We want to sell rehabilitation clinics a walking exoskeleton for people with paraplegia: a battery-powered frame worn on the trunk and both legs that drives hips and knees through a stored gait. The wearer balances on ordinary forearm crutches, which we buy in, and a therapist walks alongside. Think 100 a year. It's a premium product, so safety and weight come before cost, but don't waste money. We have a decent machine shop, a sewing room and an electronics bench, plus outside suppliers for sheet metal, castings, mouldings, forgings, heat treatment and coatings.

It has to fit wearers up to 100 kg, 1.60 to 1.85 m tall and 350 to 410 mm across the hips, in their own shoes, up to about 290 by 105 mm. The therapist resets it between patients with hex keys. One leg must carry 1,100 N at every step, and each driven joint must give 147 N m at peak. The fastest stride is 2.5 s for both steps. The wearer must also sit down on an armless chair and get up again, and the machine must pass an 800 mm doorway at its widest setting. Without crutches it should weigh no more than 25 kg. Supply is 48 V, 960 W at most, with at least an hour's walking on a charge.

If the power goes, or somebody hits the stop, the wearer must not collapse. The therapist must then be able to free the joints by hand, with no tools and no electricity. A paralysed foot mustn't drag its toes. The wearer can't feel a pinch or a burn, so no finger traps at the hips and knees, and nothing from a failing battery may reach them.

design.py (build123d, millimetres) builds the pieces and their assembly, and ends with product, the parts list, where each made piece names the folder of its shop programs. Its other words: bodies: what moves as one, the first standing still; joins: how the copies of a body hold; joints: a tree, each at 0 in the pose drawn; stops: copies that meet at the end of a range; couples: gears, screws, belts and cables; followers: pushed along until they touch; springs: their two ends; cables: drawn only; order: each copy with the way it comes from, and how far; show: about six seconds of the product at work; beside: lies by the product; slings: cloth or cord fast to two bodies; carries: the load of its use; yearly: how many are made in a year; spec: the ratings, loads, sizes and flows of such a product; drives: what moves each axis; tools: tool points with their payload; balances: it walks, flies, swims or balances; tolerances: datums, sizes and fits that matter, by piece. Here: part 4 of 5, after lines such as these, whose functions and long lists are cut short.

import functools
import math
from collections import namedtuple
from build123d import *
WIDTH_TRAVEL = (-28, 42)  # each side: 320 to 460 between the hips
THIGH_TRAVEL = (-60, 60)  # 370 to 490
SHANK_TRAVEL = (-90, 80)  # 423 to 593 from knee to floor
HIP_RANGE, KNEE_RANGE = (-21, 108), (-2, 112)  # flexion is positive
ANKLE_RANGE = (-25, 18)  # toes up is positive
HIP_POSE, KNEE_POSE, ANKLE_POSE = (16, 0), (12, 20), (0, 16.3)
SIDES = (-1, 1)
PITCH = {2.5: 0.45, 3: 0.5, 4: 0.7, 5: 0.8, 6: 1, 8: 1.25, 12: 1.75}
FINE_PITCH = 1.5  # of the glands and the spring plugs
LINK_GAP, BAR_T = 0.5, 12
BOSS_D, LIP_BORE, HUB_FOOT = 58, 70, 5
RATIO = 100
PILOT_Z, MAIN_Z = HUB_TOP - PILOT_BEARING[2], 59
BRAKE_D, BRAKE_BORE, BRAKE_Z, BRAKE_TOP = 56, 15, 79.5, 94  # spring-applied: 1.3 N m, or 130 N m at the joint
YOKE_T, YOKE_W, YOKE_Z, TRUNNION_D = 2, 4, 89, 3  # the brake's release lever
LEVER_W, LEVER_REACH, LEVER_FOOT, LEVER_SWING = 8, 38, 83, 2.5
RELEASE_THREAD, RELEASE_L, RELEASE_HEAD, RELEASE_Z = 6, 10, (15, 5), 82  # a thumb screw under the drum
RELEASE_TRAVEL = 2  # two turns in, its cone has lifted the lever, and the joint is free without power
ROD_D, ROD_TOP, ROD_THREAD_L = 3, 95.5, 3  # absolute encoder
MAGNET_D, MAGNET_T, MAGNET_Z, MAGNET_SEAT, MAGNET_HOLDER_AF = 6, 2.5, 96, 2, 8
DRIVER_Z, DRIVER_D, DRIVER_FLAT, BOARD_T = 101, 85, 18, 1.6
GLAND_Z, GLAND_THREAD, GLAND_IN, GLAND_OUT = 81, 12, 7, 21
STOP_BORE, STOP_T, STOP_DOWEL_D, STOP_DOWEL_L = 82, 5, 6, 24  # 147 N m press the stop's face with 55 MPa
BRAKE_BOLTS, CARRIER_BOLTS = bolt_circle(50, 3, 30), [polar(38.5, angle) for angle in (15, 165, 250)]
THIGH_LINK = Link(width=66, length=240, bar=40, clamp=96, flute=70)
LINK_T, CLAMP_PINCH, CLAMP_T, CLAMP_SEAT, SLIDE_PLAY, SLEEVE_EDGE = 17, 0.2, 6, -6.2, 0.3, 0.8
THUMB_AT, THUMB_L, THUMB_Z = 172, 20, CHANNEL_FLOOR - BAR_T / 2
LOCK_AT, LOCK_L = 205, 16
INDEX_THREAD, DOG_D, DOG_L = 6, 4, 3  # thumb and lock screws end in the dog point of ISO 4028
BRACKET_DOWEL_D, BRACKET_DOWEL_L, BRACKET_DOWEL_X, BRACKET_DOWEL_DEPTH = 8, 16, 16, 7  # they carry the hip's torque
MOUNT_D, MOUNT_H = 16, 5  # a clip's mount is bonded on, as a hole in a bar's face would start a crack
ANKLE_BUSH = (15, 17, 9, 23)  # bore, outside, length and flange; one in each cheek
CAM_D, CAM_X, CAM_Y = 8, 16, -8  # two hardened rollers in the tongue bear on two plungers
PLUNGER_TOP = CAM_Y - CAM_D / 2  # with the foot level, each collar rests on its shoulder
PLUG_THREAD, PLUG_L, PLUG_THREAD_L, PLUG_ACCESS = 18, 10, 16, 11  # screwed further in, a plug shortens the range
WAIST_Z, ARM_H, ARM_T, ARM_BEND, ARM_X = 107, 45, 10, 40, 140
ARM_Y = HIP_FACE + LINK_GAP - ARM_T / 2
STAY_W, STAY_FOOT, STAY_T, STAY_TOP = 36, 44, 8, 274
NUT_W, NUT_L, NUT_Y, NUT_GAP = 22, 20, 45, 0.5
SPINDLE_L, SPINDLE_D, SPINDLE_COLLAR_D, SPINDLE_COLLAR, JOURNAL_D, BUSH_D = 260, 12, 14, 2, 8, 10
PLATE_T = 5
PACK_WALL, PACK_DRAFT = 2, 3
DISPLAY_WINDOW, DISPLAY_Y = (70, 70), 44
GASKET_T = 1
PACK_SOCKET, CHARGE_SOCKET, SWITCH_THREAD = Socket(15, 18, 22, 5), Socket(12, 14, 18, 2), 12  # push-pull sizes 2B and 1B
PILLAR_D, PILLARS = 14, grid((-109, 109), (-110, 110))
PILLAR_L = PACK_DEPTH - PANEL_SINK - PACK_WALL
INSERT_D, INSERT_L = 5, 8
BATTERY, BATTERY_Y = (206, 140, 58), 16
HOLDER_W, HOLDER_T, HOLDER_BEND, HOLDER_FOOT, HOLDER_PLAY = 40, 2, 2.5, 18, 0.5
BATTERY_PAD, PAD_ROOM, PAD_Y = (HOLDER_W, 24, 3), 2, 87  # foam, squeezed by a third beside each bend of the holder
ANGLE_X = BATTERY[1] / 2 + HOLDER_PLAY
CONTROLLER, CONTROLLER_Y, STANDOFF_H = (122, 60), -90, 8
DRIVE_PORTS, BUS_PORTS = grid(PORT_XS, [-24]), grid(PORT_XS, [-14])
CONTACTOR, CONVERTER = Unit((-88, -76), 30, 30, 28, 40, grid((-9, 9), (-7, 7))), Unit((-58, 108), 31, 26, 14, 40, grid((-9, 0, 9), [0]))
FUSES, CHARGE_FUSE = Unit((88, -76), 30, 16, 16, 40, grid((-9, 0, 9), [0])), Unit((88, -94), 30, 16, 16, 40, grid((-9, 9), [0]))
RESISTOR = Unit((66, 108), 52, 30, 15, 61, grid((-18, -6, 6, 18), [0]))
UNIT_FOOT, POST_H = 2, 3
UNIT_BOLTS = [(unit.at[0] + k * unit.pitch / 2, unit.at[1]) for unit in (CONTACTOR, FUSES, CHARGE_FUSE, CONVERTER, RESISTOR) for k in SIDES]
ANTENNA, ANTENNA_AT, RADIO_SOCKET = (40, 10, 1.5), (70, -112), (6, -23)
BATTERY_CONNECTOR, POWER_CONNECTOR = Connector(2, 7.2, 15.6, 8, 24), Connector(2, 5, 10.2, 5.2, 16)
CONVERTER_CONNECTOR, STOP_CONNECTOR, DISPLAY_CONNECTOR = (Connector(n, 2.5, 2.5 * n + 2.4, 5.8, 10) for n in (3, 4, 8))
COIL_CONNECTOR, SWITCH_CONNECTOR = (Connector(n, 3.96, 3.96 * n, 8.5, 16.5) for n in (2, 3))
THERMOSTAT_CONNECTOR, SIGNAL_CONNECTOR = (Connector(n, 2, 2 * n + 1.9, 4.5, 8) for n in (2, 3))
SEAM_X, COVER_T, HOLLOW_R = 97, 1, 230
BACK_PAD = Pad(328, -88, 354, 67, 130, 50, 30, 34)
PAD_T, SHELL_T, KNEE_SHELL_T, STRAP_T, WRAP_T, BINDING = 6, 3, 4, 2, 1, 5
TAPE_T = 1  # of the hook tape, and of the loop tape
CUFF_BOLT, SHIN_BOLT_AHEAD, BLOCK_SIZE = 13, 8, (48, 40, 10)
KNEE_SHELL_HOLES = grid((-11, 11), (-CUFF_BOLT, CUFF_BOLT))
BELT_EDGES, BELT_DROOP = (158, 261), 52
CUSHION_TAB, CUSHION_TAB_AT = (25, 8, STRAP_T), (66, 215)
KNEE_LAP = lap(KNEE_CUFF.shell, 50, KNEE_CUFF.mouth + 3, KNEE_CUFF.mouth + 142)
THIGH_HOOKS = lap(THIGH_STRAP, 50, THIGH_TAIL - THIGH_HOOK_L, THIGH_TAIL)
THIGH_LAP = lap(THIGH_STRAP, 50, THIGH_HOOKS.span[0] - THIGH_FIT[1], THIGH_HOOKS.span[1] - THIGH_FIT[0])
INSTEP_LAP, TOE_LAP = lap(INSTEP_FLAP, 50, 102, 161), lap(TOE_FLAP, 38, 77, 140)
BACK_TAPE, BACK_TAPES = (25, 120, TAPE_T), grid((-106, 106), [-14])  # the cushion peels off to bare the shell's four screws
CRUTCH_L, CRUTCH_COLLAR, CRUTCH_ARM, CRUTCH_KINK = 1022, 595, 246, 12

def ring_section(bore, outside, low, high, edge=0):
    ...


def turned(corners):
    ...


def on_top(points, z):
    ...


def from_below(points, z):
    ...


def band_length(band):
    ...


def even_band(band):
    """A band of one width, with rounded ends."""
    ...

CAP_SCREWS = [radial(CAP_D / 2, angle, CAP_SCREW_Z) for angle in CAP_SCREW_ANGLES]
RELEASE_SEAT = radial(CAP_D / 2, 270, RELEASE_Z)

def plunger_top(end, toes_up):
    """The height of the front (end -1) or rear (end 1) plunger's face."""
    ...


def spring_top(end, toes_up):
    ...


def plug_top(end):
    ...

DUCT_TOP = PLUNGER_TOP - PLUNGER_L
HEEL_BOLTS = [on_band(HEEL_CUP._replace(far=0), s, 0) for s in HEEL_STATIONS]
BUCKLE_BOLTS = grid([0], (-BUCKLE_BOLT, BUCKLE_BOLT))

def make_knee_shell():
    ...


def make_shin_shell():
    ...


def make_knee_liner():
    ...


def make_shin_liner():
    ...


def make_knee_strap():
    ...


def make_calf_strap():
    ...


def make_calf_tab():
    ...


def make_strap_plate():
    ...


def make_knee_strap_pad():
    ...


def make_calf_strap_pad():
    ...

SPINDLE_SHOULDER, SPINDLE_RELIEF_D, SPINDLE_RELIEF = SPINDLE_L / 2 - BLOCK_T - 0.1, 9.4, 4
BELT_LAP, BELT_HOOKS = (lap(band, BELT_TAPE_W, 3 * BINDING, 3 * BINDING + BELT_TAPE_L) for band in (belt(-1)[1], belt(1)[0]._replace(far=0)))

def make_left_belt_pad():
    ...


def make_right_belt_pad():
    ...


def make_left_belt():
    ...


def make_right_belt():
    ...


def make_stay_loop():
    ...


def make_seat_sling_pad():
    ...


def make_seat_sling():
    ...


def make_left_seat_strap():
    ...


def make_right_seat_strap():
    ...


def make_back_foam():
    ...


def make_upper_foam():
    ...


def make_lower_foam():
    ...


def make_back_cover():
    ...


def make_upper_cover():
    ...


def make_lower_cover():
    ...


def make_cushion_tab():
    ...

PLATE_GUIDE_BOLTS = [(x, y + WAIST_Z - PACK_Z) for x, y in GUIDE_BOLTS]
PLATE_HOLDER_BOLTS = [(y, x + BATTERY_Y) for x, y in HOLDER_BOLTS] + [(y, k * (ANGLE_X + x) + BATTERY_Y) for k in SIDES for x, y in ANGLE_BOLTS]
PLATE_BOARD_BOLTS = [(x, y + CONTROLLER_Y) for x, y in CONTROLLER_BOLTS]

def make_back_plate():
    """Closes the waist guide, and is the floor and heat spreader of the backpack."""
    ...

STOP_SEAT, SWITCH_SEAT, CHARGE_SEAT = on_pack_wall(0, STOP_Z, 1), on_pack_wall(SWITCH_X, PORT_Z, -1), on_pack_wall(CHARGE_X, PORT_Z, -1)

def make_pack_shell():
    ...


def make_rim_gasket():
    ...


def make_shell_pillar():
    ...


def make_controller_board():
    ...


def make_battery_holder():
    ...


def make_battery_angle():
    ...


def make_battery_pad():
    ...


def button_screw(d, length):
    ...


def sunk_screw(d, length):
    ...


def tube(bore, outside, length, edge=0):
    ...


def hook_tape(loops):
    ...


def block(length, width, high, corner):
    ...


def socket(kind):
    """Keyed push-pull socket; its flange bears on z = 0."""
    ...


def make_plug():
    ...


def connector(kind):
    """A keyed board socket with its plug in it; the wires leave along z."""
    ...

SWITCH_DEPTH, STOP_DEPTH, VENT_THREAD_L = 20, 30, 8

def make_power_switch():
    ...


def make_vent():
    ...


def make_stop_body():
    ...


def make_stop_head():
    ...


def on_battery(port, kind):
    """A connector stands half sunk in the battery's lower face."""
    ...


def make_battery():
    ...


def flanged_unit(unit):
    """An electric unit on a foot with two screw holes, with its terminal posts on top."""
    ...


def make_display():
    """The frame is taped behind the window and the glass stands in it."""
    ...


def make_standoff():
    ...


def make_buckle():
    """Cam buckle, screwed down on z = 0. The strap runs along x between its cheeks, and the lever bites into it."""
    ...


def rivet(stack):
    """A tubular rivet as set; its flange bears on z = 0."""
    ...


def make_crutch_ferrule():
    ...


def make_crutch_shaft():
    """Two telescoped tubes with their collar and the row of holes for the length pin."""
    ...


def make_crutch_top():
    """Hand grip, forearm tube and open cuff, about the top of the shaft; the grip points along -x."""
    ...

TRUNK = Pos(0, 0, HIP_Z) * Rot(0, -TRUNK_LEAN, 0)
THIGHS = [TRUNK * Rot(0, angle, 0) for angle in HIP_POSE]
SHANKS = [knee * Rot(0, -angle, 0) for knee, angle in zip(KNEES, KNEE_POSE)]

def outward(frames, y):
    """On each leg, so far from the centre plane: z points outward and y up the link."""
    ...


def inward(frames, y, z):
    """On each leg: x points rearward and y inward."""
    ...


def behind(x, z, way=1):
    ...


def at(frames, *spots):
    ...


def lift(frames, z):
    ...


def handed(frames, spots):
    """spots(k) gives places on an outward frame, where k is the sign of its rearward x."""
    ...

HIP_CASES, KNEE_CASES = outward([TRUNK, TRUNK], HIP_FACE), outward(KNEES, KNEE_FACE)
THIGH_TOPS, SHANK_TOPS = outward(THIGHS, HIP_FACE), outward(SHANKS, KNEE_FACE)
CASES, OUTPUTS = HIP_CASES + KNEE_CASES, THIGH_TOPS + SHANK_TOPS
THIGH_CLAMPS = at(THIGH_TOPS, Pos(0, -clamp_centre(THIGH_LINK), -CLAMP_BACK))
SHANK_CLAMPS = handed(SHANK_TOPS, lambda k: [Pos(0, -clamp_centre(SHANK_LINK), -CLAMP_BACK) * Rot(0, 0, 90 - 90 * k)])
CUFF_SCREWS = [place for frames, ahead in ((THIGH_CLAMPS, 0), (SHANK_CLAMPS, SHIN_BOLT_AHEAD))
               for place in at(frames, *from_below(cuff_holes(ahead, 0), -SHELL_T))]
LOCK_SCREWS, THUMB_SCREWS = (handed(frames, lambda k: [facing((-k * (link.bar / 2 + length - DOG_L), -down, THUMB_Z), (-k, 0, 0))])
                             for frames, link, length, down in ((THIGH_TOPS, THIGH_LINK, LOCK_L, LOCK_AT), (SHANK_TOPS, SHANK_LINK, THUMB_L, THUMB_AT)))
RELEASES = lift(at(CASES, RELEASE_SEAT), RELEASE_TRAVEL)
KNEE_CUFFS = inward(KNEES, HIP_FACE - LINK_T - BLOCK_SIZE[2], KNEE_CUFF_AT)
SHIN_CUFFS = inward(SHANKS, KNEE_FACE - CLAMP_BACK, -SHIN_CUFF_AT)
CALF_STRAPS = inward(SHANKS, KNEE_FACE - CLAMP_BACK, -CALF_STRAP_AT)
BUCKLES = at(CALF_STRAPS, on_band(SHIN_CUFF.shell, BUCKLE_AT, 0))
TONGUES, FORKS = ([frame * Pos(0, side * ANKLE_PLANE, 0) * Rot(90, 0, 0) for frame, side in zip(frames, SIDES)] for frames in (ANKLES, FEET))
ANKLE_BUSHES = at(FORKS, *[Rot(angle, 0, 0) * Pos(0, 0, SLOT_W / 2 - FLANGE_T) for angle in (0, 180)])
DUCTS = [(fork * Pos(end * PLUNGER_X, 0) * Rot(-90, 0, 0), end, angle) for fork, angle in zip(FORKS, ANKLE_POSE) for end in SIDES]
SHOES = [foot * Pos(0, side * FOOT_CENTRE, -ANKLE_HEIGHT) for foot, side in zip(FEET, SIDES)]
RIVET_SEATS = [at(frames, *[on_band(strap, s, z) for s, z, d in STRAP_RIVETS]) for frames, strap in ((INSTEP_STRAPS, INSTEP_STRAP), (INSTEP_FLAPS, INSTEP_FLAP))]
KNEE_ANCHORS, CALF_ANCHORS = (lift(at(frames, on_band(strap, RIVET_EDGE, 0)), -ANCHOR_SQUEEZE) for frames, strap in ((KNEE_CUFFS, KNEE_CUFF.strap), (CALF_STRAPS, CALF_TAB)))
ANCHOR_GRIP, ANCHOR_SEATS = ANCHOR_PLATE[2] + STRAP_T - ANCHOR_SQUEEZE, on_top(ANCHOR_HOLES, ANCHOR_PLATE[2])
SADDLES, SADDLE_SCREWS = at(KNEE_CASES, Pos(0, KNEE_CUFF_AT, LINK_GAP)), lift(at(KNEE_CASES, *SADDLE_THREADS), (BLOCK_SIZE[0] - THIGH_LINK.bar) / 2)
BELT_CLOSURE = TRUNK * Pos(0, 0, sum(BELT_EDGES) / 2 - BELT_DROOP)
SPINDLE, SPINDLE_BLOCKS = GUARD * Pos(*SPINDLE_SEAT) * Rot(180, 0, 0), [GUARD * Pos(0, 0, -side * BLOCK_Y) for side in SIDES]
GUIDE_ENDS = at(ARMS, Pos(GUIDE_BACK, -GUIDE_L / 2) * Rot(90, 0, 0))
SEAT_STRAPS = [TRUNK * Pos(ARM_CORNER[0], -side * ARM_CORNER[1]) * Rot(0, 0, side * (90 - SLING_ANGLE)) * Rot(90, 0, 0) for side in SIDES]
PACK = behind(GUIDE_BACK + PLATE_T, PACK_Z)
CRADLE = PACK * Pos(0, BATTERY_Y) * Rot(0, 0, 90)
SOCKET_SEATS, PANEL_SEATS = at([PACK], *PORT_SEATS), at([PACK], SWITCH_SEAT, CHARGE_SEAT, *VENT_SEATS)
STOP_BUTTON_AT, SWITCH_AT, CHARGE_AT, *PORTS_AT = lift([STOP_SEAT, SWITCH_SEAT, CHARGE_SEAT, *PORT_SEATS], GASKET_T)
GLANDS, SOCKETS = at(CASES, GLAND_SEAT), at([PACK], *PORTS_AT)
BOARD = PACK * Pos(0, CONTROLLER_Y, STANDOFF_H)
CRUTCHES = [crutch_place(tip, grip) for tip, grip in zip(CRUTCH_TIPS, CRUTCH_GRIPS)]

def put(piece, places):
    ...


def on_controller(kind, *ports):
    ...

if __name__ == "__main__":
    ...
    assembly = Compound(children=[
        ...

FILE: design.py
        *put(button_screw(5, 12), at(SADDLES, *from_below(KNEE_SHELL_HOLES, -BLOCK_SIZE[2] - KNEE_SHELL_T))),  # Block screw
        *put(make_knee_shell(), KNEE_CUFFS),  # Knee shell
        *put(make_knee_liner(), KNEE_CUFFS),  # Knee liner
        *put(make_knee_strap_pad(), KNEE_CUFFS),  # Knee strap pad
        *put(make_knee_strap(), KNEE_CUFFS),  # Knee strap
        *put(even_band(KNEE_LAP), KNEE_CUFFS),  # Knee loop tape
        *put(hook_tape(KNEE_LAP), KNEE_CUFFS),  # Knee hook tape
        *put(make_strap_plate(), KNEE_ANCHORS + CALF_ANCHORS),  # Strap plate
        *put(rivet(ANCHOR_GRIP + KNEE_SHELL_T), at(KNEE_ANCHORS, *ANCHOR_SEATS)),  # Knee rivet
        *put(make_shin_shell(), SHIN_CUFFS),  # Shin shell
        *put(make_shin_liner(), SHIN_CUFFS),  # Shin liner
        *put(make_calf_strap_pad(), CALF_STRAPS),  # Calf strap pad
        *put(make_calf_strap(), CALF_STRAPS),  # Calf strap
        *put(make_calf_tab(), CALF_STRAPS),  # Calf tab
        *put(make_buckle(), BUCKLES),  # Calf buckle
        *put(button_screw(4, 8), at(BUCKLES, *from_below(BUCKLE_BOLTS, -SHELL_T))),  # Buckle screw
        *put(rivet(ANCHOR_GRIP + STRAP_T + SHELL_T), at(CALF_ANCHORS, *ANCHOR_SEATS)),  # Calf rivet
        *put(rivet(STRAP_T + SHELL_T), sum(RIVET_SEATS, [])),  # Strap rivet
        *put(button_screw(5, 8), CUFF_SCREWS),  # Cuff screw

        TRUNK * make_left_belt_pad(),  # Left belt pad-1
        TRUNK * make_right_belt_pad(),  # Right belt pad-1
        TRUNK * make_left_belt(),  # Left belt-1
        TRUNK * make_right_belt(),  # Right belt-1
        BELT_CLOSURE * even_band(BELT_LAP),  # Belt loop tape-1
        BELT_CLOSURE * even_band(BELT_HOOKS),  # Belt hook tape-1
        *put(make_stay_loop(), inward([TRUNK, TRUNK], ARM_Y - (ARM_T + STAY_T) / 2, sum(BELT_EDGES) / 2)),  # Stay loop
        TRUNK * make_seat_sling_pad(),  # Seat sling pad-1
        TRUNK * make_seat_sling(),  # Seat sling-1
        SEAT_STRAPS[0] * make_left_seat_strap(),  # Left seat strap-1
        SEAT_STRAPS[1] * make_right_seat_strap(),  # Right seat strap-1
        behind(SEAM_X, 0, -1) * make_back_foam(),  # Back foam-1
        behind(SEAM_X, 0, -1) * make_back_cover(),  # Back cover-1
        behind(SEAM_X, 0) * make_upper_foam(),  # Upper foam-1
        behind(SEAM_X, 0) * make_upper_cover(),  # Upper cover-1
        behind(SEAM_X, 0) * make_lower_foam(),  # Lower foam-1
        behind(SEAM_X, 0) * make_lower_cover(),  # Lower cover-1
        *put(make_cushion_tab(), handed(outward([TRUNK, TRUNK], BACK_PAD.width / 2), lambda k: [Pos(k * CUSHION_TAB_AT[0], CUSHION_TAB_AT[1])])),  # Cushion tab
        *put(block(*BACK_TAPE, 2), at([PACK], *on_top(BACK_TAPES, -PLATE_T - 2 * TAPE_T))),  # Back loop tape

        *put(block(*BACK_TAPE, 2), at([PACK], *on_top(BACK_TAPES, -PLATE_T - TAPE_T))),  # Back hook tape

        PACK * make_back_plate(),  # Back plate-1
        *put(button_screw(5, 16), at([PACK], *on_top(PLATE_GUIDE_BOLTS, 0))),  # Plate screw
        PACK * make_pack_shell(),  # Pack shell-1
        PACK * make_rim_gasket(),  # Rim gasket-1
        *put(make_shell_pillar(), at([PACK], *from_below(PILLARS, 0))),  # Shell pillar
        *put(turned(ring_section(4, INSERT_D, -INSERT_L, 0)), at([PACK], *from_below(PILLARS, 0))),  # Pillar insert
        *put(sunk_screw(4, 12), at([PACK], *from_below(PILLARS, -PLATE_T))),  # Shell screw
        PACK * Pos(0, BATTERY_Y) * make_battery(),  # Battery-1
        PACK * Pos(0, BATTERY_Y) * on_battery("power", BATTERY_CONNECTOR) * connector(BATTERY_CONNECTOR),  # Battery plug-1
        PACK * Pos(0, BATTERY_Y) * on_battery("charge", POWER_CONNECTOR) * connector(POWER_CONNECTOR),  # Charge plug-1
        CRADLE * make_battery_holder(),  # Battery holder-1
        *put(make_battery_pad(), [CRADLE * Pos(0, k * PAD_Y, BATTERY[2] + PAD_ROOM - BATTERY_PAD[2]) for k in SIDES]),  # Battery pad
        *put(make_battery_angle(), [CRADLE * Pos(k * ANGLE_X, 0) * Rot(0, 0, 90 - 90 * k) for k in SIDES]),  # Battery angle
        *put(button_screw(3, 6), at([PACK], *on_top(PLATE_HOLDER_BOLTS, HOLDER_T))),  # Holder screw
        *put(make_standoff(), at([PACK], *on_top(PLATE_BOARD_BOLTS, 0))),  # Standoff
        BOARD * make_controller_board(),  # Controller board-1
        *on_controller(BATTERY_CONNECTOR, "battery"),  # Battery connector
        *on_controller(POWER_CONNECTOR, *DRIVE_PORTS, "resistor"),  # Power connector
        *on_controller(SIGNAL_CONNECTOR, *BUS_PORTS),  # Signal connector
        *on_controller(SWITCH_CONNECTOR, "switch"),  # Switch connector
        *on_controller(CONVERTER_CONNECTOR, "converter"),  # Converter connector
        *on_controller(COIL_CONNECTOR, "coil"),  # Coil connector
        *on_controller(THERMOSTAT_CONNECTOR, "thermostat"),  # Thermostat connector
        *on_controller(STOP_CONNECTOR, "stop"),  # Stop connector
        *on_controller(DISPLAY_CONNECTOR, "display"),  # Display connector
        *put(button_screw(3, 6), at([PACK], *on_top(PLATE_BOARD_BOLTS, STANDOFF_H + BOARD_T))),  # Controller screw
        PACK * Pos(*CONTACTOR.at) * flanged_unit(CONTACTOR),  # Contactor-1
        PACK * Pos(*FUSES.at) * flanged_unit(FUSES),  # Fuse-1
        PACK * Pos(*CHARGE_FUSE.at) * flanged_unit(CHARGE_FUSE),  # Charge fuse-1
        PACK * Pos(*CONVERTER.at) * flanged_unit(CONVERTER),  # Converter-1
        PACK * Pos(*RESISTOR.at) * flanged_unit(RESISTOR),  # Brake resistor-1
        *put(button_screw(3, 6), at([PACK], *on_top(UNIT_BOLTS, UNIT_FOOT))),  # Unit screw
        PACK * Pos(0, DISPLAY_Y, PILLAR_L) * make_display(),  # Display-1
        PACK * Pos(*ANTENNA_AT, PILLAR_L - ANTENNA[2]) * block(*ANTENNA, 1),  # Antenna-1
        PACK * STOP_BUTTON_AT * make_stop_body(),  # Stop button body-1
        PACK * STOP_BUTTON_AT * make_stop_head(),  # Stop button head-1
        PACK * STOP_SEAT * tube(16, 20, GASKET_T),  # Stop button gasket-1
        PACK * STOP_SEAT * Pos(0, 0, -PACK_WALL - 4) * tube(16, 20, 4),  # Stop button ring-1
        PACK * SWITCH_AT * make_power_switch(),  # Power switch-1
        PACK * CHARGE_AT * socket(CHARGE_SOCKET),  # Charge socket-1
        *put(make_vent(), lift(PANEL_SEATS[2:], GASKET_T)),  # Pack vent
        *put(tube(SWITCH_THREAD, 15, GASKET_T), PANEL_SEATS),  # Panel gasket
        *put(tube(SWITCH_THREAD, 16, 2), lift(PANEL_SEATS, -PACK_WALL - 2)),  # Panel ring
        *put(socket(PACK_SOCKET), SOCKETS),  # Pack socket
        *put(make_plug(), SOCKETS),  # Pack plug
        *put(tube(PACK_SOCKET.thread, PACK_SOCKET.flange, GASKET_T), SOCKET_SEATS),  # Socket gasket
        *put(tube(PACK_SOCKET.thread, 19, 2.5), lift(SOCKET_SEATS, -PACK_WALL - 2.5)),  # Socket ring

        *put(make_crutch_ferrule(), CRUTCHES),  # Crutch ferrule
        *put(make_crutch_shaft(), CRUTCHES),  # Crutch shaft
        *put(make_crutch_top(), lift(CRUTCHES, CRUTCH_L)),  # Crutch top
    ])


# ================================================================ product
def made(material, finish, *names, **words):
    return {name: {"folder": name.lower().replace(" ", "_"), "material": material, "finish": finish, **words} for name in names}


def bought(title, *names, **words):
    return {name: {"bought": title, **words} for name in names}


def thread(male, d, pitch, start, end):
    return {"male": male, "d": d, "pitch": pitch, "from": [0, 0, start], "to": [0, 0, end]}


BLACK, ANODISED, HARD_BLACK, BLACKENED = "#1b1b1d paint", "#1b1b1d anodised", "#1b1b1d pvd", "blackened steel"
CLOTH, NAVY, BLUE, WEBBING = "#19191b fabric", "#252650 fabric", "#27578c fabric", "#4a4944 fabric"
REDUCER = "strain wave reducer, keyed cup set size 25, 100 to 1, 67 N m rated, 157 N m peak"
MOTOR = "frameless brushless motor 70 x 10, bore 40, with Hall sensors, thermistor and 90 C thermostat, 48 V 275 W, 0.75 N m, 2.1 N m peak, 3500 rpm"
ROLLER_BEARING = "crossed roller bearing 50 x 80 x 13, split outer ring, 20.9 kN"
INCREMENTAL = "incremental magnetic encoder, axial ring 24 x 36 and board-mounted reader, 4096 steps, 3.3 V"
ABSOLUTE = "absolute on-axis magnetic encoder, diametric magnet 6 x 2.5 and board-mounted reader, 14 bit, 3.3 V"
BRAKE = "slim power-off holding brake 56 x 14.5, with hand release lever, square drive 12, 1.3 N m, 12 V 8 W"
CELLS = "lithium battery 48 V 12 Ah 20 A, 13S4P 18650 cells in a case 206 x 140 x 58, with protection board, thermistor, XT60 and XT30 plugs"
PUSH_PULL = "keyed push-pull connector size 2B, panel socket M15 and latching cable plug, 5 poles, 60 V 15 A"
CLOSURES = {"Belt": (BELT_HOOKS, BELT_LAP), "Thigh": (THIGH_HOOKS, THIGH_LAP), "Knee": 2 * [KNEE_LAP], "Instep": 2 * [INSTEP_LAP], "Toe": 2 * [TOE_LAP]}
TAPE_CUTS = {place: [(tape.width, band_length(tape)) for tape in pair] for place, pair in CLOSURES.items()} | {"Back": 2 * [BACK_TAPE[:2]]}
TAPE_GRAMS = 0.0003  # a square millimetre
STOP_BUTTON = "one-piece emergency stop switch, 16 mm hole, 30 mm head, latching, 2 NC, 60 V 5 A"
CRUTCH = "telescopic forearm crutch, aluminium, 130 kg"

PIECES = {
    # Each step bends the sleeves and twists the waist guide and the back plate, so their anodising is thin and not hard.
    **made("aluminium 7075-T6", ANODISED, "Gear housing", "Thigh sleeve", "Shank sleeve", "Stirrup", "Belt stay", "Sole plate", "Hip stop", "Knee stop"),
    **made("aluminium 7075-T6", "aluminium", "Output hub", "Encoder hub"),
    **made("aluminium 6061-T6", ANODISED, "Motor housing", "Motor cap", "Cuff block", "Guide end", "Spindle block", "Brake carrier"),
    **made("aluminium 7075-T6", ANODISED, "Waist guide", "Back plate", "Thigh shell", "Knee shell", "Shin shell"),
    **made("aluminium 5052-H32", "aluminium", "Battery holder", "Battery angle"),
    **made("aluminium 5052-H32", ANODISED, "Spindle guard", "Strap plate"),
    # Each step bends the arm, the bracket and the bars: they are of annealed Ti-6Al-4V, milled all over, with their edges broken. The bars slide
    # and are clamped, so their black is a thin hard coat and no paint. Seats, screwed faces, threads and bonding spots are masked.
    **made("titanium grade 5", BLACK, "Waist arm", "Hip bracket"),
    **made("titanium grade 5", HARD_BLACK, "Thigh bar", "Shank bar"),
    **made("aluminium 7075-T6", ANODISED, "Thigh clamp", "Shank clamp"),
    **made("stainless steel 420", BLACKENED, "Ankle pin"),
    **made("bearing steel 100Cr6", "ground steel", "Ankle plunger"),
    **made("phosphor bronze", "bronze", "Waist gib"),
    **made("felt", "grey felt", "Output seal"),
    **made("foam", "black foam", "Battery pad", "Rim gasket"),
    **made("alloy steel 42CrMo4", "steel", "Motor shaft"),
    **made("steel C45", "steel", "Seal sleeve", "Cup washer"),
    **made("brass C360", "brass", "Encoder rod", threads=[thread(True, ROD_D, PITCH[ROD_D], ROD_TOP - HUB_FOOT, ROD_TOP - HUB_FOOT - ROD_THREAD_L)]),
    **made("brass C360", "brass", "Magnet holder", threads=[thread(False, ROD_D, PITCH[ROD_D], ROD_TOP - ROD_THREAD_L, MAGNET_Z)]),
    **made("stainless steel 303", "stainless steel", "Width spindle",
           threads=[thread(True, SPINDLE_D, PITCH[SPINDLE_D], k * (SPINDLE_COLLAR + SPINDLE_RELIEF), k * SPINDLE_SHOULDER) for k in SIDES]),
    **made("phosphor bronze", "bronze", "Left width nut", "Right width nut", threads=[thread(False, SPINDLE_D, PITCH[SPINDLE_D], -NUT_L / 2, NUT_L / 2)]),
    **made("ABS V0", "#2a2a2b plastic", "Pack shell"),
    **made("ABS", "black plastic", "Shell pillar", "Hip shroud", "Knee shroud"),
    **made("FR4", "green", "Driver board", "Controller board"),
    **made("rubber", "black rubber", "Tread"),
    **made("PP", "#1d1d1e plastic", "Heel cup"),
    **made("leather", "#1d1b1a leather", "Instep strap", "Instep flap", "Toe strap", "Toe flap"),
    **made("foam", BLUE, "Thigh liner", "Knee liner", "Shin liner", "Thigh strap pad", "Knee strap pad", "Calf strap pad", inside=CLOTH),
    **made("fabric", BLUE, "Left belt pad", "Right belt pad", "Seat sling pad", inside=CLOTH),  # a spacer knit, which holds stitches
    **made("fabric", CLOTH, "Thigh strap", "Knee strap", "Calf strap", "Calf tab", "Left belt", "Right belt", "Seat sling", "Stay loop", "Cushion tab"),
    **made("fabric", WEBBING, "Left seat strap", "Right seat strap", "Pull loop"),
    **made("fabric", BLUE, "Ankle band"),
    **made("foam", NAVY, "Back foam", "Upper foam", "Lower foam"),
    **made("fabric", NAVY, "Back cover", "Upper cover", "Lower cover"),

    **bought(REDUCER, "Circular spline", material="cast iron", finish="grey steel", grams=210),
    **bought(REDUCER, "Flexspline", material="alloy steel", finish="bright steel", grams=84),
    **bought(REDUCER, "Wave generator", material="bearing steel", finish="bright steel", grams=126),
    **bought(MOTOR, "Stator", material="laminated steel, wound with copper", finish="copper", grams=195),
    **bought(MOTOR, "Rotor", material="steel ring with neodymium magnets", finish="nickel", grams=72),
    **bought(BRAKE, "Brake body", material="steel, with a copper coil", finish="zinc steel", grams=155,
             threads=[{"male": False, "d": 3, "pitch": PITCH[3], "from": [x, y, BRAKE_TOP], "to": [x, y, BRAKE_TOP - 8.4]} for x, y in BRAKE_BOLTS]),
    **bought(BRAKE, "Brake disc", material="phenolic laminate", finish="dark grey plastic", grams=5),
    **bought(BRAKE, "Brake lever", material="steel", finish="zinc steel", grams=8),
    **bought("flat knurled thumb screw M6 x 10, cone point, head 15 x 5, with a locking and sealing patch", "Release screw", material="steel", finish=BLACKENED,
             grams=7.6, threads=[thread(True, RELEASE_THREAD, PITCH[RELEASE_THREAD], 0, RELEASE_THREAD / 2 - RELEASE_L)]),
    **bought(ROLLER_BEARING, "Output bearing outer ring", material="bearing steel", finish="ground steel", grams=157),
    **bought(ROLLER_BEARING, "Output bearing inner ring", material="bearing steel", finish="ground steel", grams=113),
    **bought("BEARING 6901", "Main bearing outer ring", "Main bearing inner ring"),
    **bought("BEARING 688", "Pilot bearing outer ring", "Pilot bearing inner ring"),
    **bought(INCREMENTAL, "Incremental encoder ring", material="steel", finish=BLACKENED, grams=6),
    **bought(INCREMENTAL, "Incremental encoder reader", material="epoxy", finish="black plastic", grams=0.1),
    **bought(ABSOLUTE, "Absolute encoder magnet", material="neodymium", finish="nickel", grams=0.5),
    **bought(ABSOLUTE, "Absolute encoder reader", material="epoxy", finish="black plastic", grams=0.1),
    **bought("shim ring 50 x 62 x 0.3, steel, DIN 988", "Bearing shim", material="steel strip, cold rolled", finish="steel", grams=2.5),
    **bought("shim ring 70 x 80 x 0.3, steel", "Outer shim", material="steel strip, cold rolled", finish="steel", grams=2.7),
    **bought("diamond-coated friction shim for a size 25 cup, 0.15 thick, friction 0.5", "Friction shim", material="steel", finish="nickel", grams=1),
    **bought("rotary lip seal G 15 x 21 x 3, NBR", "Shaft seal", material="rubber NBR", finish="black rubber", grams=1),
    **bought("ORING 85x1.5", "Case O-ring"),
    **bought("ORING 86x1.5", "Cap O-ring"),
    **bought("bore circlip DIN 472 24 x 1.2, groove 25.2 x 1.3", "Circlip", material="spring steel", finish=BLACKENED, grams=1.4, flexible=True),
    **bought("shaft circlip DIN 471 15 x 1, groove 14.3 x 1.1", "Ankle circlip", material="spring steel", finish=BLACKENED, grams=0.7, flexible=True),
    **bought("parallel key DIN 6885 A 4 x 4 x 12", "Shaft key", material="steel C45", finish="steel", grams=1.4),
    **bought("ISO4035 M10x0.75", "Shaft nut"),
    **bought("wrapped composite bush 8 x 10 x 10", "Spindle bush", material="bronze", finish="bronze", grams=2),
    **bought("PTFE-lined wrapped bush with flange, bore 15, outside 17, length 9", "Ankle bush", material="mild steel strip with sintered bronze and PTFE lining",
             finish="steel", grams=4.8),
    **bought("knurled thumb screw M6 x 20, with collar and dog point, head 24 x 15", "Thumb screw", material="steel", finish=BLACKENED, grams=28,
             threads=[thread(True, INDEX_THREAD, PITCH[INDEX_THREAD], 0, DOG_L - THUMB_L)]),
    **bought("set screw with dog point ISO 4028 M6 x 16, 45H", "Lock screw", material="alloy steel", finish="zinc steel", grams=2.4,
             threads=[thread(True, INDEX_THREAD, PITCH[INDEX_THREAD], 0, DOG_L - LOCK_L)]),
    **bought("die spring ISO 10243 red, hole 16, rod 8, free length 44, 42.8 N/mm, 13.2 of travel", "Left front ankle spring", "Left rear ankle spring",
             "Right front ankle spring", "Right rear ankle spring", material="spring steel", finish="red paint", grams=22),
    **bought("screw plug for die springs M18 x 1.5 x 10, hexagon socket, with a locking patch", "Spring plug", material="hardened steel, 40 HRC", finish=BLACKENED,
             grams=16, threads=[thread(True, PLUG_THREAD, FINE_PITCH, 0, -PLUG_L)]),
    **bought("nylon screw-in gland M12 x 1.5 for 7 mm cable, with sealing ring, IP68", "Cable gland", material="PA6", finish="black plastic", grams=3.9,
             threads=[thread(True, GLAND_THREAD, FINE_PITCH, 0, -GLAND_IN)]),
    **bought("adhesive-bonded standoff M4 x 5, foot 16, aluminium", "Clip mount", material="aluminium", finish=BLACK, grams=0.9,
             threads=[thread(False, 4, PITCH[4], 0, -MOUNT_H)]),
    **{f"{place} {half} tape": {"bought": f"hook-and-loop tape {width} mm wide, cut for the {place.lower()}", "material": "fabric", "finish": CLOTH,
                                "grams": round(TAPE_GRAMS * width * length, 1)}
       for place, cuts in TAPE_CUTS.items() for half, (width, length) in zip(("hook", "loop"), cuts)},
    **bought("black nylon cable clip for 7 mm cable, one M4 screw", "Cable clip", material="PA6", finish="black plastic", grams=1),
    **bought("screw-on cam buckle for 50 mm webbing, aluminium, two M4 holes, 1500 N", "Calf buckle", material="aluminium", finish=BLACK, grams=42,
             threads=[{"male": False, "d": 4, "pitch": PITCH[4], "from": [x, y, 0], "to": [x, y, 7]} for x, y in BUCKLE_BOLTS]),
    **bought("tubular rivet DIN 7340 of 5 mm for a grip of 5 mm, as set", "Strap rivet", material="zinc steel", finish=BLACKENED, grams=0.6, set=True),
    **bought("tubular rivet DIN 7340 of 5 mm for a grip of 8 mm, as set", "Knee rivet", material="zinc steel", finish=BLACKENED, grams=0.7, set=True),
    **bought("tubular rivet DIN 7340 of 5 mm for a grip of 9 mm, as set", "Calf rivet", material="zinc steel", finish=BLACKENED, grams=0.8, set=True),
    **bought(CELLS, "Battery", material="lithium cells", finish="#2457a8 plastic", grams=2700),
    **bought(CELLS, "Battery plug", material="PA6", finish="yellow plastic", grams=7),
    **bought(CELLS, "Charge plug", material="PA6", finish="yellow plastic", grams=2),
    **bought("DC contactor 60 V 40 A, coil 12 V 2 W", "Contactor", material="PBT", finish="black plastic", grams=70),
    **bought("two-way fuse block 58 V with one feed, fuses of 20 A and 1 A", "Fuse", material="PA6", finish="red plastic", grams=24),
    **bought("fuse 58 V 5 A in its holder", "Charge fuse", material="PA6", finish="red plastic", grams=20),
    **bought("DC converter 48 V to 12 V 6 W", "Converter", material="aluminium", finish="aluminium", grams=45),
    **bought("aluminium-housed braking resistor 15 ohm 50 W, 250 W for 5 s, with a 90 C thermostat", "Brake resistor", material="aluminium", finish="gold", grams=45),
    **bought("touch display 70 x 70, LCD, 3.3 V 0.2 W", "Display", material="glass", finish="#6a6b74 plastic", grams=45),
    **bought("adhesive antenna 2.4 GHz, 40 x 10, with a U.FL lead", "Antenna", material="PET", finish="black plastic", grams=1.5),
    **bought(STOP_BUTTON, "Stop button body", material="PA6", finish="black plastic", grams=10, threads=[thread(True, 16, 1, -0.5, -9.5)]),
    **bought(STOP_BUTTON, "Stop button head", material="PA6", finish="red plastic", grams=6),
    **bought("panel ring nut M16 x 1", "Stop button ring", material="PA6", finish="grey plastic", grams=1.5, threads=[thread(False, 16, 1, 0, 4)]),
    **bought("latching push switch 12 mm, 60 V 1 A", "Power switch", material="brass", finish="nickel", grams=8, threads=[thread(True, SWITCH_THREAD, 1, 0, -9)]),
    **bought("screw-in pressure relief vent M12 x 1 for battery cases, with a watertight membrane", "Pack vent", material="PA6", finish="black plastic", grams=1.5,
             threads=[thread(True, SWITCH_THREAD, 1, 0, -VENT_THREAD_L)]),
    **bought(PUSH_PULL, "Pack socket", material="brass", finish=BLACKENED, grams=14, threads=[thread(True, PACK_SOCKET.thread, 1, 0, -14)]),
    **bought(PUSH_PULL, "Pack plug", material="brass", finish=BLACKENED, grams=28),
    **bought("keyed push-pull charging socket size 1B, M12, 2 poles, 60 V 5 A", "Charge socket", material="brass", finish="nickel", grams=8,
             threads=[thread(True, CHARGE_SOCKET.thread, 1, 0, -14)]),
    **bought("XT30PW board socket with its plug, 2 poles, 15 A, 30 A peak", "Supply connector", material="PA6", finish="yellow plastic", grams=2.4),
    **bought("MR30PW board socket with its plug, 3 poles, 15 A, 30 A peak", "Phase connector", material="PA6", finish="yellow plastic", grams=3),
    **bought("XT30U board socket with its plug, 2 poles, 15 A, 30 A peak", "Power connector", material="PA6", finish="yellow plastic", grams=2),
    **bought("XT60 board socket with its plug, 2 poles, 30 A, 60 A peak", "Battery connector", material="PA6", finish="yellow plastic", grams=7),
    **{f"{name} connector": {"bought": f"JST {series} board socket with its plug, {count} poles", "material": "PA6", "finish": "white plastic", "grams": round(each * count, 1)}
       for name, series, count, each in (("Hall", "GH", 8, 0.1), ("Brake", "GH", 2, 0.1), ("Bus", "GH", 3, 0.1), ("Thermostat", "PH", 2, 0.15),
                                         ("Signal", "PH", 3, 0.15), ("Converter", "XH", 3, 0.25), ("Stop", "XH", 4, 0.25), ("Display", "XH", 8, 0.25),
                                         ("Coil", "VH", 2, 0.7), ("Switch", "VH", 3, 0.7))},
    **bought("panel ring nut M12 x 1", "Panel ring", material="brass", finish="nickel", grams=2, threads=[thread(False, SWITCH_THREAD, 1, 0, 2)]),
    **bought("panel ring nut M15 x 1", "Socket ring", material="brass", finish="nickel", grams=2.3, threads=[thread(False, PACK_SOCKET.thread, 1, 0, 2.5)]),
    **bought("flat rubber gasket 12 x 15 x 1.2", "Panel gasket", material="rubber NBR", finish="black rubber", grams=0.1),
    **bought("flat rubber gasket 15 x 18 x 1.2", "Socket gasket", material="rubber NBR", finish="black rubber", grams=0.1),
    **bought("flat rubber gasket 16 x 20 x 1.2", "Stop button gasket", material="rubber NBR", finish="black rubber", grams=0.2),
    **bought("male-female hexagon standoff M3 x 8 + 5, 5.5 across flats, brass", "Standoff", material="brass", finish="brass", grams=1.7,
             threads=[thread(True, 3, 0.5, 0, -PLATE_T), thread(False, 3, 0.5, STANDOFF_H, STANDOFF_H - 6)]),
    **bought("INSERT M4x8", "Pillar insert"),
    # Every screw and nut that goes into metal gets medium thread locker, which also seals the hub's through holes; the length clamps stay dry.
    # Cap screws in the drives are class 12.9, the other screws of frame and legs 10.9.
    **bought("ISO4762 M2.5x6", "Driver screw"),
    **bought("ISO4762 M4x16", "Cup screw", finish=BLACKENED),
    **bought("ISO4762 M4x20", "Spline screw", "Case screw", finish=BLACKENED),
    **bought("ISO4762 M5x16", "Hub screw", finish=BLACKENED),
    **bought("ISO4762 M5x16", "Clamp screw", finish="zinc steel"),
    **bought("countersunk sealing screw M3 x 8 with an O-ring under its head", "Cap screw", material="stainless steel", finish="stainless steel", grams=0.5,
             threads=[thread(True, 3, PITCH[3], -2, -8)]),
    **bought("ISO10642 M4x12", "Shell screw"),
    **bought("ISO10642 M3x10", "Brake screw"),
    **bought("ISO10642 M3x8", "Shroud screw", finish=BLACKENED),
    **bought("ISO10642 M5x20", "Ring screw", finish=BLACKENED),
    **bought("ISO7380 M3x6", "Holder screw", "Controller screw", "Unit screw"),
    **bought("ISO7380 M3x8", "Heel screw", finish="zinc steel"),
    **bought("ISO7380 M4x6", "Mount screw", finish=BLACKENED),
    **bought("ISO7380 M4x8", "Clip screw", "Buckle screw", "Toe strap screw", finish=BLACKENED),
    **bought("ISO7380 M4x12", "Guide end screw", finish="zinc steel"),
    **bought("ISO7380 M4x30", "Guard screw", finish="zinc steel"),
    **bought("ISO7380 M5x8", "Cuff screw", finish=BLACKENED),
    **bought("ISO7380 M5x12", "Block screw", "Saddle screw", finish=BLACKENED),
    **bought("ISO7380 M5x16", "Plate screw", "Stirrup screw", finish="zinc steel"),
    **bought("ISO7380 M5x25", "Stop screw", finish=BLACKENED),
    **bought("ISO7380 M6x30", "Bracket screw", finish="zinc steel"),
    **bought("ISO4026 M8x12", "Gib screw"),
    **bought("ISO2338 4x12", "Hub dowel"),
    **bought("ISO2338 5x8", "Travel pin"),
    **{name: {"bought": f"hardened dowel pin {d} m6 x {length}, steel, ISO 8734", "material": "hardened steel, 60 HRC", "finish": "ground steel", "grams": grams}
       for name, d, length, grams in (("Stop dowel", STOP_DOWEL_D, STOP_DOWEL_L, 5.3), ("Bracket dowel", BRACKET_DOWEL_D, BRACKET_DOWEL_L, 6.2),
                                      ("Ankle roller", CAM_D, BAR_T, 4.7))},
    **bought(CRUTCH, "Crutch ferrule", material="rubber", finish="#46464a rubber", grams=45),
    **bought(CRUTCH, "Crutch shaft", material="aluminium", finish=BLACK, grams=270),
    **bought(CRUTCH, "Crutch top", material="PP", finish="black plastic", grams=235),
}


def point(frame, *spot):
    return [round(v, 3) for v in (frame * Pos(*spot or (0, 0, 0))).position]


def way(frame, *direction):
    return [round(v, 6) for v in ((frame * Pos(*direction)).position - frame.position).normalized()]


def of(k, *kinds):
    """The copies that belong to unit k (from 0); a kind is a name, or a name and how many each unit has."""
    kinds = [(kind, 1) if isinstance(kind, str) else kind for kind in kinds]
    return [f"{name}-{k * each + n + 1}" for name, each in kinds for n in range(each)]


def join(k, first, second, how):
    return [*of(k, first, second), how]


def step(names, frame=None, direction=(0, 0, 1), travel=40):
    return {"put": names, "from": way(frame, *direction), "travel": travel} if frame else {"put": names}


def tapes(place):
    return f"{place} loop tape", f"{place} hook tape"


def tied(names):
    # soft goods are sewn on the bench and then wrapped round their place
    return [{"put": [name], "in_place": "tied"} for name in names]


IN = (0, 0, -1)
LEGS = ("left", "right")
DRIVES = [f"{leg} {joint}" for joint in ("hip", "knee") for leg in LEGS]
DRIVER_CONNECTORS = ("Supply connector", "Phase connector", "Hall connector", "Bus connector", "Brake connector")
PACK_CONNECTORS = of(0, "Battery connector", ("Power connector", 5), ("Signal connector", 4), "Switch connector", "Converter connector", "Coil connector",
                     "Thermostat connector", "Stop connector", "Display connector")
CASE_PARTS = ("Gear housing", "Motor housing", "Motor cap", "Output bearing outer ring", "Outer shim", "Output seal", "Circular spline", "Case O-ring", "Shaft seal",
              "Main bearing outer ring", "Circlip", "Stator", "Brake body", "Brake carrier", ("Brake screw", 6), "Cap O-ring", "Incremental encoder reader",
              "Absolute encoder reader", "Driver board", ("Driver screw", 3), ("Spline screw", 12), ("Case screw", 6), ("Cap screw", 3), ("Ring screw", 6),
              ("Stop dowel", 2), ("Stop screw", 2), "Cable gland", "Clip mount", "Cable clip", "Mount screw", *DRIVER_CONNECTORS)
ROTOR_PARTS = ("Motor shaft", "Rotor", "Wave generator", "Shaft key", "Shaft nut", "Seal sleeve", "Main bearing inner ring", "Pilot bearing inner ring",
               "Brake disc", "Encoder hub", "Incremental encoder ring")
OUTPUT_PARTS = ("Output hub", "Output bearing inner ring", "Flexspline", "Cup washer", "Pilot bearing outer ring", "Encoder rod", "Magnet holder",
                "Absolute encoder magnet", "Bearing shim", "Friction shim", ("Cup screw", 8), ("Hub screw", 8), "Hub dowel", ("Clamp screw", 4), "Travel pin",
                ("Cuff screw", 2), ("Shroud screw", 4))
ANKLE_SPRINGS = ["Left front ankle spring-1", "Left rear ankle spring-1", "Right front ankle spring-1", "Right rear ankle spring-1"]
UNLOCKED, UNSCREWED = (360 * (depth + 1) / PITCH[INDEX_THREAD] for depth in (DOG_L, (THIGH_LINK.width - THIGH_LINK.bar) / 2))

bodies = {"back": ["Waist guide-1"], "width spindle": ["Width spindle-1"]}
# The gib screws are slackened to set the width, and a clamp's four screws to set a length.
joints = [{"name": "waist width", "type": "hinge", "on": "back", "moves": "width spindle", "at": point(SPINDLE), "axis": [0, -1, 0],
           "range": [360 * end / PITCH[SPINDLE_D] for end in WIDTH_TRAVEL]}]
joins, stops, couples, followers, springs, drives, order = [], [], [], [], [], [], []

for k, leg in enumerate(LEGS):
    side, hand = SIDES[k], leg.capitalize()
    seated = {f"{leg} hip": 70 - HIP_POSE[k], f"{leg} knee": 70 - KNEE_POSE[k]}  # the foot is off the floor
    instep_rivets = of(k, ("Strap rivet", 2)) + of(k + 2, ("Strap rivet", 2))
    bodies[f"{leg} waist"] = (of(k, "Waist arm", ("Bracket dowel", 2), "Belt stay", "Stay loop", "Hip bracket", ("Bracket screw", 4), "Hip stop", *CASE_PARTS)
                              + of(0, f"{hand} width nut", f"{hand} belt pad", f"{hand} belt", f"{hand} seat strap", tapes("Belt")[k]))
    bodies[f"{leg} thigh"] = (of(k, "Thigh sleeve", "Thigh clamp", "Thigh shell", "Thigh liner", "Thigh strap pad", "Thigh strap", *tapes("Thigh"), "Pull loop",
                                 "Hip shroud", "Clip screw", *OUTPUT_PARTS) + of(k + 4, "Cable clip"))
    bodies[f"{leg} lower thigh"] = (of(k, "Thigh bar", "Knee stop", "Cuff block", ("Block screw", 4), "Knee shell", "Knee liner", "Knee strap pad", "Knee strap",
                                       *tapes("Knee"), "Strap plate", ("Knee rivet", 3), ("Saddle screw", 4)) + of(k + 2, *CASE_PARTS))
    bodies[f"{leg} shank"] = (of(k, "Shank sleeve", "Shank clamp", "Shin shell", "Shin liner", "Calf strap pad", "Calf strap", "Calf tab", "Calf buckle",
                                 ("Buckle screw", 2), ("Calf rivet", 3), "Knee shroud") + of(k + 2, "Strap plate", *OUTPUT_PARTS))
    bodies[f"{leg} lower shank"] = of(k, "Shank bar", ("Ankle roller", 2), "Ankle pin", "Ankle circlip", "Ankle band")
    bodies[f"{leg} foot"] = (of(k, "Stirrup", ("Ankle bush", 2), ("Spring plug", 2), ("Stirrup screw", 6), "Sole plate", "Tread", "Heel cup", ("Heel screw", 5),
                                "Instep strap", "Instep flap", *tapes("Instep"), "Toe strap", "Toe flap", *tapes("Toe"), ("Toe strap screw", 4))
                             + instep_rivets + ANKLE_SPRINGS[2 * k:2 * k + 2])
    bodies[f"{leg} thigh lock"], bodies[f"{leg} shank lock"] = of(k, "Lock screw"), of(k, "Thumb screw")
    joints += [
        {"name": f"{leg} width", "type": "slide", "on": "back", "moves": f"{leg} waist", "at": point(TRUNK, ARM_X, side * NUT_Y, WAIST_Z), "axis": [0, side, 0],
         "range": WIDTH_TRAVEL},
        {"name": f"{leg} hip", "type": "hinge", "on": f"{leg} waist", "moves": f"{leg} thigh", "at": point(HIP_CASES[k]), "axis": [0, 1, 0],
         "range": [end - HIP_POSE[k] for end in HIP_RANGE]},
        {"name": f"{leg} thigh length", "type": "slide", "on": f"{leg} thigh", "moves": f"{leg} lower thigh", "at": point(THIGH_CLAMPS[k], 0, 0, CLAMP_T + BAR_T / 2),
         "axis": way(THIGHS[k], *IN), "range": THIGH_TRAVEL, "after": {**seated, f"{leg} thigh lock": UNLOCKED}, "holds_by": of(k, "Thigh clamp", "Thigh bar")},
        {"name": f"{leg} knee", "type": "hinge", "on": f"{leg} lower thigh", "moves": f"{leg} shank", "at": point(KNEE_CASES[k]), "axis": [0, -1, 0],
         "range": [end - KNEE_POSE[k] for end in KNEE_RANGE]},
        {"name": f"{leg} shank length", "type": "slide", "on": f"{leg} shank", "moves": f"{leg} lower shank", "at": point(SHANK_CLAMPS[k], 0, 0, CLAMP_T + BAR_T / 2),
         "axis": way(SHANKS[k], *IN), "range": SHANK_TRAVEL, "after": {**seated, f"{leg} shank lock": UNLOCKED}, "holds_by": of(k, "Shank clamp", "Shank bar")},
        {"name": f"{leg} ankle", "type": "hinge", "on": f"{leg} lower shank", "moves": f"{leg} foot", "at": point(FORKS[k]), "axis": [0, 1, 0],
         "range": [round(end - ANKLE_POSE[k], 1) for end in ANKLE_RANGE], "after": seated, "holds_by": of(2 * k, "Ankle plunger", "Ankle roller")},
    ]
    joints += [{"name": f"{leg} {link} lock", "type": "screw", "on": f"{leg} {link}", "moves": f"{leg} {link} lock", "at": point(place), "axis": way(place, 0, 0, 1),
                "pitch": PITCH[INDEX_THREAD], "range": [0, UNSCREWED], "comes_out": True} for link, place in (("thigh", LOCK_SCREWS[k]), ("shank", THUMB_SCREWS[k]))]
    couples.append({"follows": f"{leg} width", "drive": "waist width", "ratio": PITCH[SPINDLE_D] / 360, "left": side < 0,
                    "between": of(0, f"{hand} width nut", "Width spindle")})
    stops += [{"joint": f"{leg} width", "at": end, "between": of(0, f"{hand} width nut", "Back plate")} for end in WIDTH_TRAVEL]
    stops += [{"joint": f"{leg} thigh length", "at": end, "between": of(k, "Thigh bar", "Travel pin")} for end in THIGH_TRAVEL]
    stops += [{"joint": f"{leg} shank length", "at": end, "between": of(k, "Shank bar") + of(k + 2, "Travel pin")} for end in SHANK_TRAVEL]
    for n, name in ((2 * k, f"{leg} front plunger"), (2 * k + 1, f"{leg} rear plunger")):
        duct, end, angle = DUCTS[n]
        limit, drawn = ANKLE_RANGE[end < 0], plunger_top(end, angle)
        stroke = [round(plunger_top(end, limit) - drawn, 3), round(PLUNGER_TOP - drawn, 3)]
        bodies[name] = of(n, "Ankle plunger")
        joints.append({"name": name, "type": "slide", "on": f"{leg} foot", "moves": name, "at": point(duct, 0, 0, DUCT_TOP), "axis": way(duct, 0, 0, 1), "range": stroke})
        followers.append({"joint": name, "between": of(n, "Ankle plunger", "Ankle roller"), "toward": 1})
        springs.append({"copy": ANKLE_SPRINGS[n], "from": [f"{leg} foot", point(duct, 0, 0, plug_top(end))], "to": [name, point(duct, 0, 0, spring_top(end, angle))]})
        stops += [{"joint": name, "at": stroke[0], "between": of(n, "Ankle plunger", "Spring plug")},
                  {"joint": name, "at": stroke[1], "between": of(n, "Ankle plunger") + of(k, "Stirrup")},
                  {"joint": f"{leg} ankle", "at": round(limit - angle, 1), "between": of(n, "Ankle plunger", "Ankle roller")}]
    joins += [join(k, "Spindle bush", "Spindle block", "press"), join(k, "Ankle pin", "Shank bar", "press"),
              *[[pin, *of(k, host), "press"] for kind, host in (("Ankle bush", "Stirrup"), ("Ankle roller", "Shank bar"), ("Bracket dowel", "Waist arm"))
                for pin in of(k, (kind, 2))],
              *[[name, *of(k, shell), "stake"] for names, shell in (
                  (of(k, ("Knee rivet", 3)), "Knee shell"), (of(k, ("Calf rivet", 3)), "Shin shell"), (instep_rivets, "Heel cup")) for name in names],
              join(k, "Ankle band", "Shank bar", "tie"), join(k, "Tread", "Sole plate", "glue"),
              *[join(k, f"{limb} liner", f"{limb} shell", "glue") for limb in ("Thigh", "Knee", "Shin")],
              *[join(k, f"{limb} strap", f"{limb} strap pad", "glue") for limb in ("Thigh", "Knee", "Calf")],
              join(k, "Thigh strap pad", "Thigh shell", "tie"), join(k, "Pull loop", "Thigh strap", "sew"), join(k, "Calf tab", "Calf strap", "sew"),
              *[join(k, f"{place} hook tape", f"{place} strap", "sew") for place in ("Thigh", "Knee", "Instep", "Toe")],
              *[join(k, f"{under.split()[0]} loop tape", under, "sew") for under in ("Thigh strap", "Instep flap", "Toe flap")],
              join(k, "Knee loop tape", "Knee shell", "glue"), [*of(k, "Back hook tape"), "Back plate-1", "glue"], [*of(k, "Back loop tape"), "Upper cover-1", "sew"],
              join(k, "Stay loop", "Belt stay", "tie"), [*of(k, "Stay loop"), f"{hand} belt pad-1", "sew"], join(0, f"{hand} belt", f"{hand} belt pad", "sew"),
              [f"{hand} seat strap-1", *of(k, "Waist arm"), "tie"], join(0, f"{hand} seat strap", "Seat sling pad", "sew")]

for k, name in enumerate(DRIVES):
    case, out, leg = CASES[k], OUTPUTS[k], LEGS[k % 2]
    fixed = f"{leg} waist" if k < 2 else f"{leg} lower thigh"
    ring, link, clamp, stop = of(k % 2, *(("Hip bracket", "Thigh sleeve", "Thigh clamp", "Hip stop"), ("Thigh bar", "Shank sleeve", "Shank clamp", "Knee stop"))[k // 2])
    bodies[f"{name} rotor"] = of(k, *ROTOR_PARTS)
    joints.append({"name": f"{name} rotor", "type": "hinge", "on": fixed, "moves": f"{name} rotor", "at": point(case, 0, 0, MAIN_Z), "axis": [0, 1 if k < 2 else -1, 0]})
    bodies[f"{name} release"], bodies[f"{name} brake lever"] = of(k, "Release screw"), of(k, "Brake lever")
    joints += [{"name": f"{name} release", "type": "screw", "on": fixed, "moves": f"{name} release", "at": point(case * RELEASE_SEAT), "axis": way(RELEASES[k], 0, 0, 1),
                "pitch": PITCH[RELEASE_THREAD], "range": [-360 * RELEASE_TRAVEL / PITCH[RELEASE_THREAD], 0]},
               {"name": f"{name} brake lever", "type": "hinge", "on": fixed, "moves": f"{name} brake lever", "at": point(case, 0, 0, YOKE_Z), "axis": way(case, -1, 0, 0),
                "range": [0, LEVER_SWING]}]
    followers.append({"joint": f"{name} brake lever", "between": of(k, "Brake lever", "Release screw"), "toward": -1})  # the brake's own springs return it
    couples.append({"follows": f"{name} rotor", "drive": name, "ratio": -RATIO, "between": of(k, "Wave generator", "Flexspline"), "unit": True})
    # 0.75 N m, 2.1 N m peak and 3500 rpm, through 100 to 1 at 70 per cent
    drives.append({"joint": name, "by": of(k, "Stator", "Rotor"), "rated": 52, "peak": 147, "speed": 210, "brake": True})
    joins += [join(k, "Stator", "Motor housing", "glue"), join(k, "Rotor", "Motor shaft", "glue"), join(k, "Shaft seal", "Motor housing", "press"),
              join(k, "Pilot bearing inner ring", "Motor shaft", "press"), join(k, "Encoder hub", "Motor shaft", "press"),
              join(k, "Incremental encoder ring", "Encoder hub", "glue"), join(k, "Incremental encoder reader", "Driver board", "solder"),
              join(k, "Encoder rod", "Output hub", "glue"), join(k, "Absolute encoder magnet", "Magnet holder", "glue"),
              join(k, "Absolute encoder reader", "Driver board", "solder"), join(k, "Hub dowel", "Output hub", "press"),
              *[[pin, *of(k, "Gear housing"), "press"] for pin in of(k, ("Stop dowel", 2))],
              [*of(k, "Output seal"), ring, "glue"], [*of(k, "Clip mount"), ring, "glue"], [*of(k, "Travel pin"), clamp, "press"],
              *[join(k, kind, "Driver board", "solder") for kind in DRIVER_CONNECTORS]]
    order += [
        {"group": f"{name} shaft", "steps": [step(of(k, "Motor shaft")), step(of(k, "Rotor"), case, IN, 70)]},
        {"group": f"{name} brake", "steps": [
            step(of(k, "Brake carrier")), step(of(k, "Brake body", "Brake disc", "Brake lever"), case, IN, 20), step(of(2 * k, ("Brake screw", 3)), case, travel=20)]},
        {"group": f"{name} ring encoder", "steps": [step(of(k, "Encoder hub")), step(of(k, "Incremental encoder ring"), case, travel=10)]},
        {"group": f"{name} motor", "steps": [
            step(of(k, "Motor housing")), step(of(k, "Shaft seal"), case, travel=50), step(of(k, "Main bearing outer ring", "Main bearing inner ring"), case),
            step(of(k, "Circlip"), case), step(of(k, "Stator"), case), step([f"@{name} shaft"], case, travel=80),
            step(of(k, "Seal sleeve"), case, IN, 50),
            {"put": of(k, "Shaft key"), "path": [[5 * v for v in way(case, 0, 1, 0)], [40 * v for v in way(case, *IN)]]},
            step(of(k, "Wave generator"), case, IN), step(of(k, "Shaft nut"), case, IN),
            step([f"@{name} brake"], case), step(of(2 * k + 1, ("Brake screw", 3)), case), step([f"@{name} ring encoder"], case),
            step(of(k, "Pilot bearing outer ring", "Pilot bearing inner ring"), case, IN), step(of(k, "Cable gland"), GLANDS[k], travel=20),
            step(of(k, "Release screw"), RELEASES[k], travel=20)]},
        {"group": f"{name} driver", "steps": [
            step(of(k, "Driver board")), step(of(k, "Incremental encoder reader", "Absolute encoder reader"), case, IN, 10), step(of(k, *DRIVER_CONNECTORS), case)]},
        {"group": f"{name} hub", "steps": [step(of(k, "Output hub")), step(of(k, "Hub dowel"), case, IN, 15), step(of(k, "Encoder rod"), case)]},
        {"group": f"{name} magnet", "steps": [step(of(k, "Magnet holder")), step(of(k, "Absolute encoder magnet"), case, travel=10)]},
        {"group": f"{name} ring", "steps": [step([ring]), step(of(k, "Output seal"), case, travel=20)]},
        {"group": f"{name} clamp", "steps": [step([clamp]), step(of(k, "Travel pin"), out, travel=15)]},
        {"group": f"{name} drive", "steps": [
            step(of(k, "Gear housing")), step(of(k, ("Stop dowel", 2), "Outer shim"), case, IN, 15),
            step(of(k, "Output bearing outer ring", "Output bearing inner ring"), case, IN),
            step([f"@{name} ring"], case, IN), step(of(k, ("Ring screw", 6)), case, IN), step([stop], case, IN), step(of(k, ("Stop screw", 2)), case, IN),
            step([f"@{name} hub"], case, travel=50), step(of(k, "Bearing shim"), case, IN), step([link], case, IN),
            step(of(k, ("Hub screw", 8)), case, IN),
            *[step(of(k, kind), case, travel=90) for kind in (
                "Friction shim", "Flexspline", "Cup washer", ("Cup screw", 8), "Circular spline", ("Spline screw", 12), "Case O-ring")],
            step([f"@{name} motor"], case, travel=80), step(of(k, ("Case screw", 6)), case, travel=70),
            step([f"@{name} magnet"], case), step([f"@{name} driver"], case), step(of(k, ("Driver screw", 3)), case),
            step(of(k, "Cap O-ring"), case), step(of(k, "Motor cap"), case),
            *[step([screw_name], case * spot, travel=20) for screw_name, spot in zip(of(k, ("Cap screw", 3)), CAP_SCREWS)]]},
    ]

joins += [join(0, f"{pad} cover", f"{pad} foam", "glue") for pad in ("Back", "Upper", "Lower")]  # the covers are also sewn to each other at the seam
joins += [join(0, f"{pad} foam", "Back foam", "glue") for pad in ("Upper", "Lower")]
joins += [[tab, "Back cover-1", "sew"] for tab in of(0, ("Cushion tab", 2))]
joins += [join(0, "Belt loop tape", "Left belt", "sew"), join(0, "Belt hook tape", "Right belt pad", "sew"), join(0, "Seat sling", "Seat sling pad", "sew")]
joins += [join(0, "Display", "Pack shell", "glue"), join(0, "Antenna", "Pack shell", "glue"), join(0, "Rim gasket", "Back plate", "glue")]
joins += [[pad, "Battery holder-1", "glue"] for pad in of(0, ("Battery pad", 2))]
joins += [[name, "Controller board-1", "solder"] for name in PACK_CONNECTORS]
joins += [join(k, "Pillar insert", "Shell pillar", "press") for k in range(4)]  # knurled and melted in
joins += [[pillar, "Pack shell-1", "glue"] for pillar in of(0, ("Shell pillar", 4))]

for k, leg in enumerate(LEGS):
    thigh, shank, shoe, fork = THIGH_TOPS[k], SHANK_TOPS[k], SHOES[k], FORKS[k]
    order += [
        {"group": f"{leg} tongue", "steps": [step(of(k, "Shank bar")), step(of(k, ("Ankle roller", 2)), shank, travel=20)]},
        {"group": f"{leg} heel", "steps": [
            step(of(k, "Heel cup")), *tied(of(k, "Instep flap", *tapes("Instep"), "Instep strap")),
            *[step(of(k + 2 * n, ("Strap rivet", 2)), RIVET_SEATS[n][2 * k], travel=15) for n in (0, 1)]]},
        {"group": f"{leg} foot", "steps": [
            step(of(k, "Stirrup")),
            *[{"put": of(n, "Ankle bush"), "path": [[ANKLE_BUSH[2] * v for v in way(ANKLE_BUSHES[n], *IN)], [40 * v for v in way(fork, 0, 1, 0)]]}
              for n in (2 * k, 2 * k + 1)],
            step(of(k, ("Ankle plunger", 2)), shoe, IN, 70), step(ANKLE_SPRINGS[2 * k:2 * k + 2], shoe, IN, 60), step(of(k, ("Spring plug", 2)), shoe, IN),
            step(of(k, "Sole plate"), shoe, IN), step(of(k, ("Stirrup screw", 6)), shoe, travel=20),
            step([f"@{leg} tongue"], fork, (0, 1, 0)), step(of(k, "Ankle pin"), shank, IN, 45), step(of(k, "Ankle circlip"), shank, travel=10),
            *tied(of(k, "Toe flap", *tapes("Toe"), "Toe strap")),
            step(of(k, ("Toe strap screw", 4)), shoe, travel=10), step(of(k, "Tread"), shoe, IN), step([f"@{leg} heel"], shoe, travel=80),
            *[step([screw_name], shoe * spot, travel=15) for screw_name, spot in zip(of(k, ("Heel screw", 5)), HEEL_BOLTS)]]},
        {"group": f"{leg} knee cuff", "steps": [
            step(of(k, "Knee shell")), *tied(of(k, *tapes("Knee"), "Knee strap")),
            *[step(of(k, kind), KNEE_ANCHORS[k], travel=15) for kind in ("Strap plate", ("Knee rivet", 3))]]},
        {"group": f"{leg} shin cuff", "steps": [
            step(of(k, "Shin shell")), *tied(of(k, "Calf strap", "Calf tab")),
            *[step(names, CALF_ANCHORS[k], travel=15) for names in (of(k + 2, "Strap plate"), of(k, ("Calf rivet", 3)))],
            step(of(k, "Calf buckle"), BUCKLES[k]), step(of(k, ("Buckle screw", 2)), BUCKLES[k], IN, 50)]},
        {"group": f"{leg} leg", "steps": [
            step([f"@{leg} hip drive"]), step([f"@{leg} knee drive"], thigh, IN, 130), step([f"@{leg} hip clamp"], thigh, IN), step(of(k, ("Clamp screw", 4)), thigh),
            step([f"@{leg} foot"], shank, IN), step([f"@{leg} knee clamp"], shank, IN), step(of(k + 2, ("Clamp screw", 4)), shank),
            step(of(k, "Thumb screw"), THUMB_SCREWS[k]), step(of(k, "Lock screw"), LOCK_SCREWS[k]),
            step(of(k, "Hip shroud", "Knee shroud"), thigh, IN), step(of(k, ("Shroud screw", 4)) + of(k + 2, ("Shroud screw", 4)), thigh, IN),
            step(of(k, "Cuff block"), thigh, IN), *[step(of(n, ("Saddle screw", 2)), SADDLE_SCREWS[2 * n], travel=20) for n in (2 * k, 2 * k + 1)],
            step(of(k, "Thigh shell"), thigh, IN),
            step([f"@{leg} knee cuff"], thigh, IN), step([f"@{leg} shin cuff"], thigh, IN),
            step(of(k, ("Cuff screw", 2), ("Block screw", 4)) + of(k + 2, ("Cuff screw", 2)), thigh, IN, 60)]},
    ]

order += [{"group": f"{leg} block", "steps": [step(of(k, "Spindle block")), step(of(k, "Spindle bush"), GUIDE_ENDS[k], travel=15)]} for k, leg in enumerate(LEGS)]
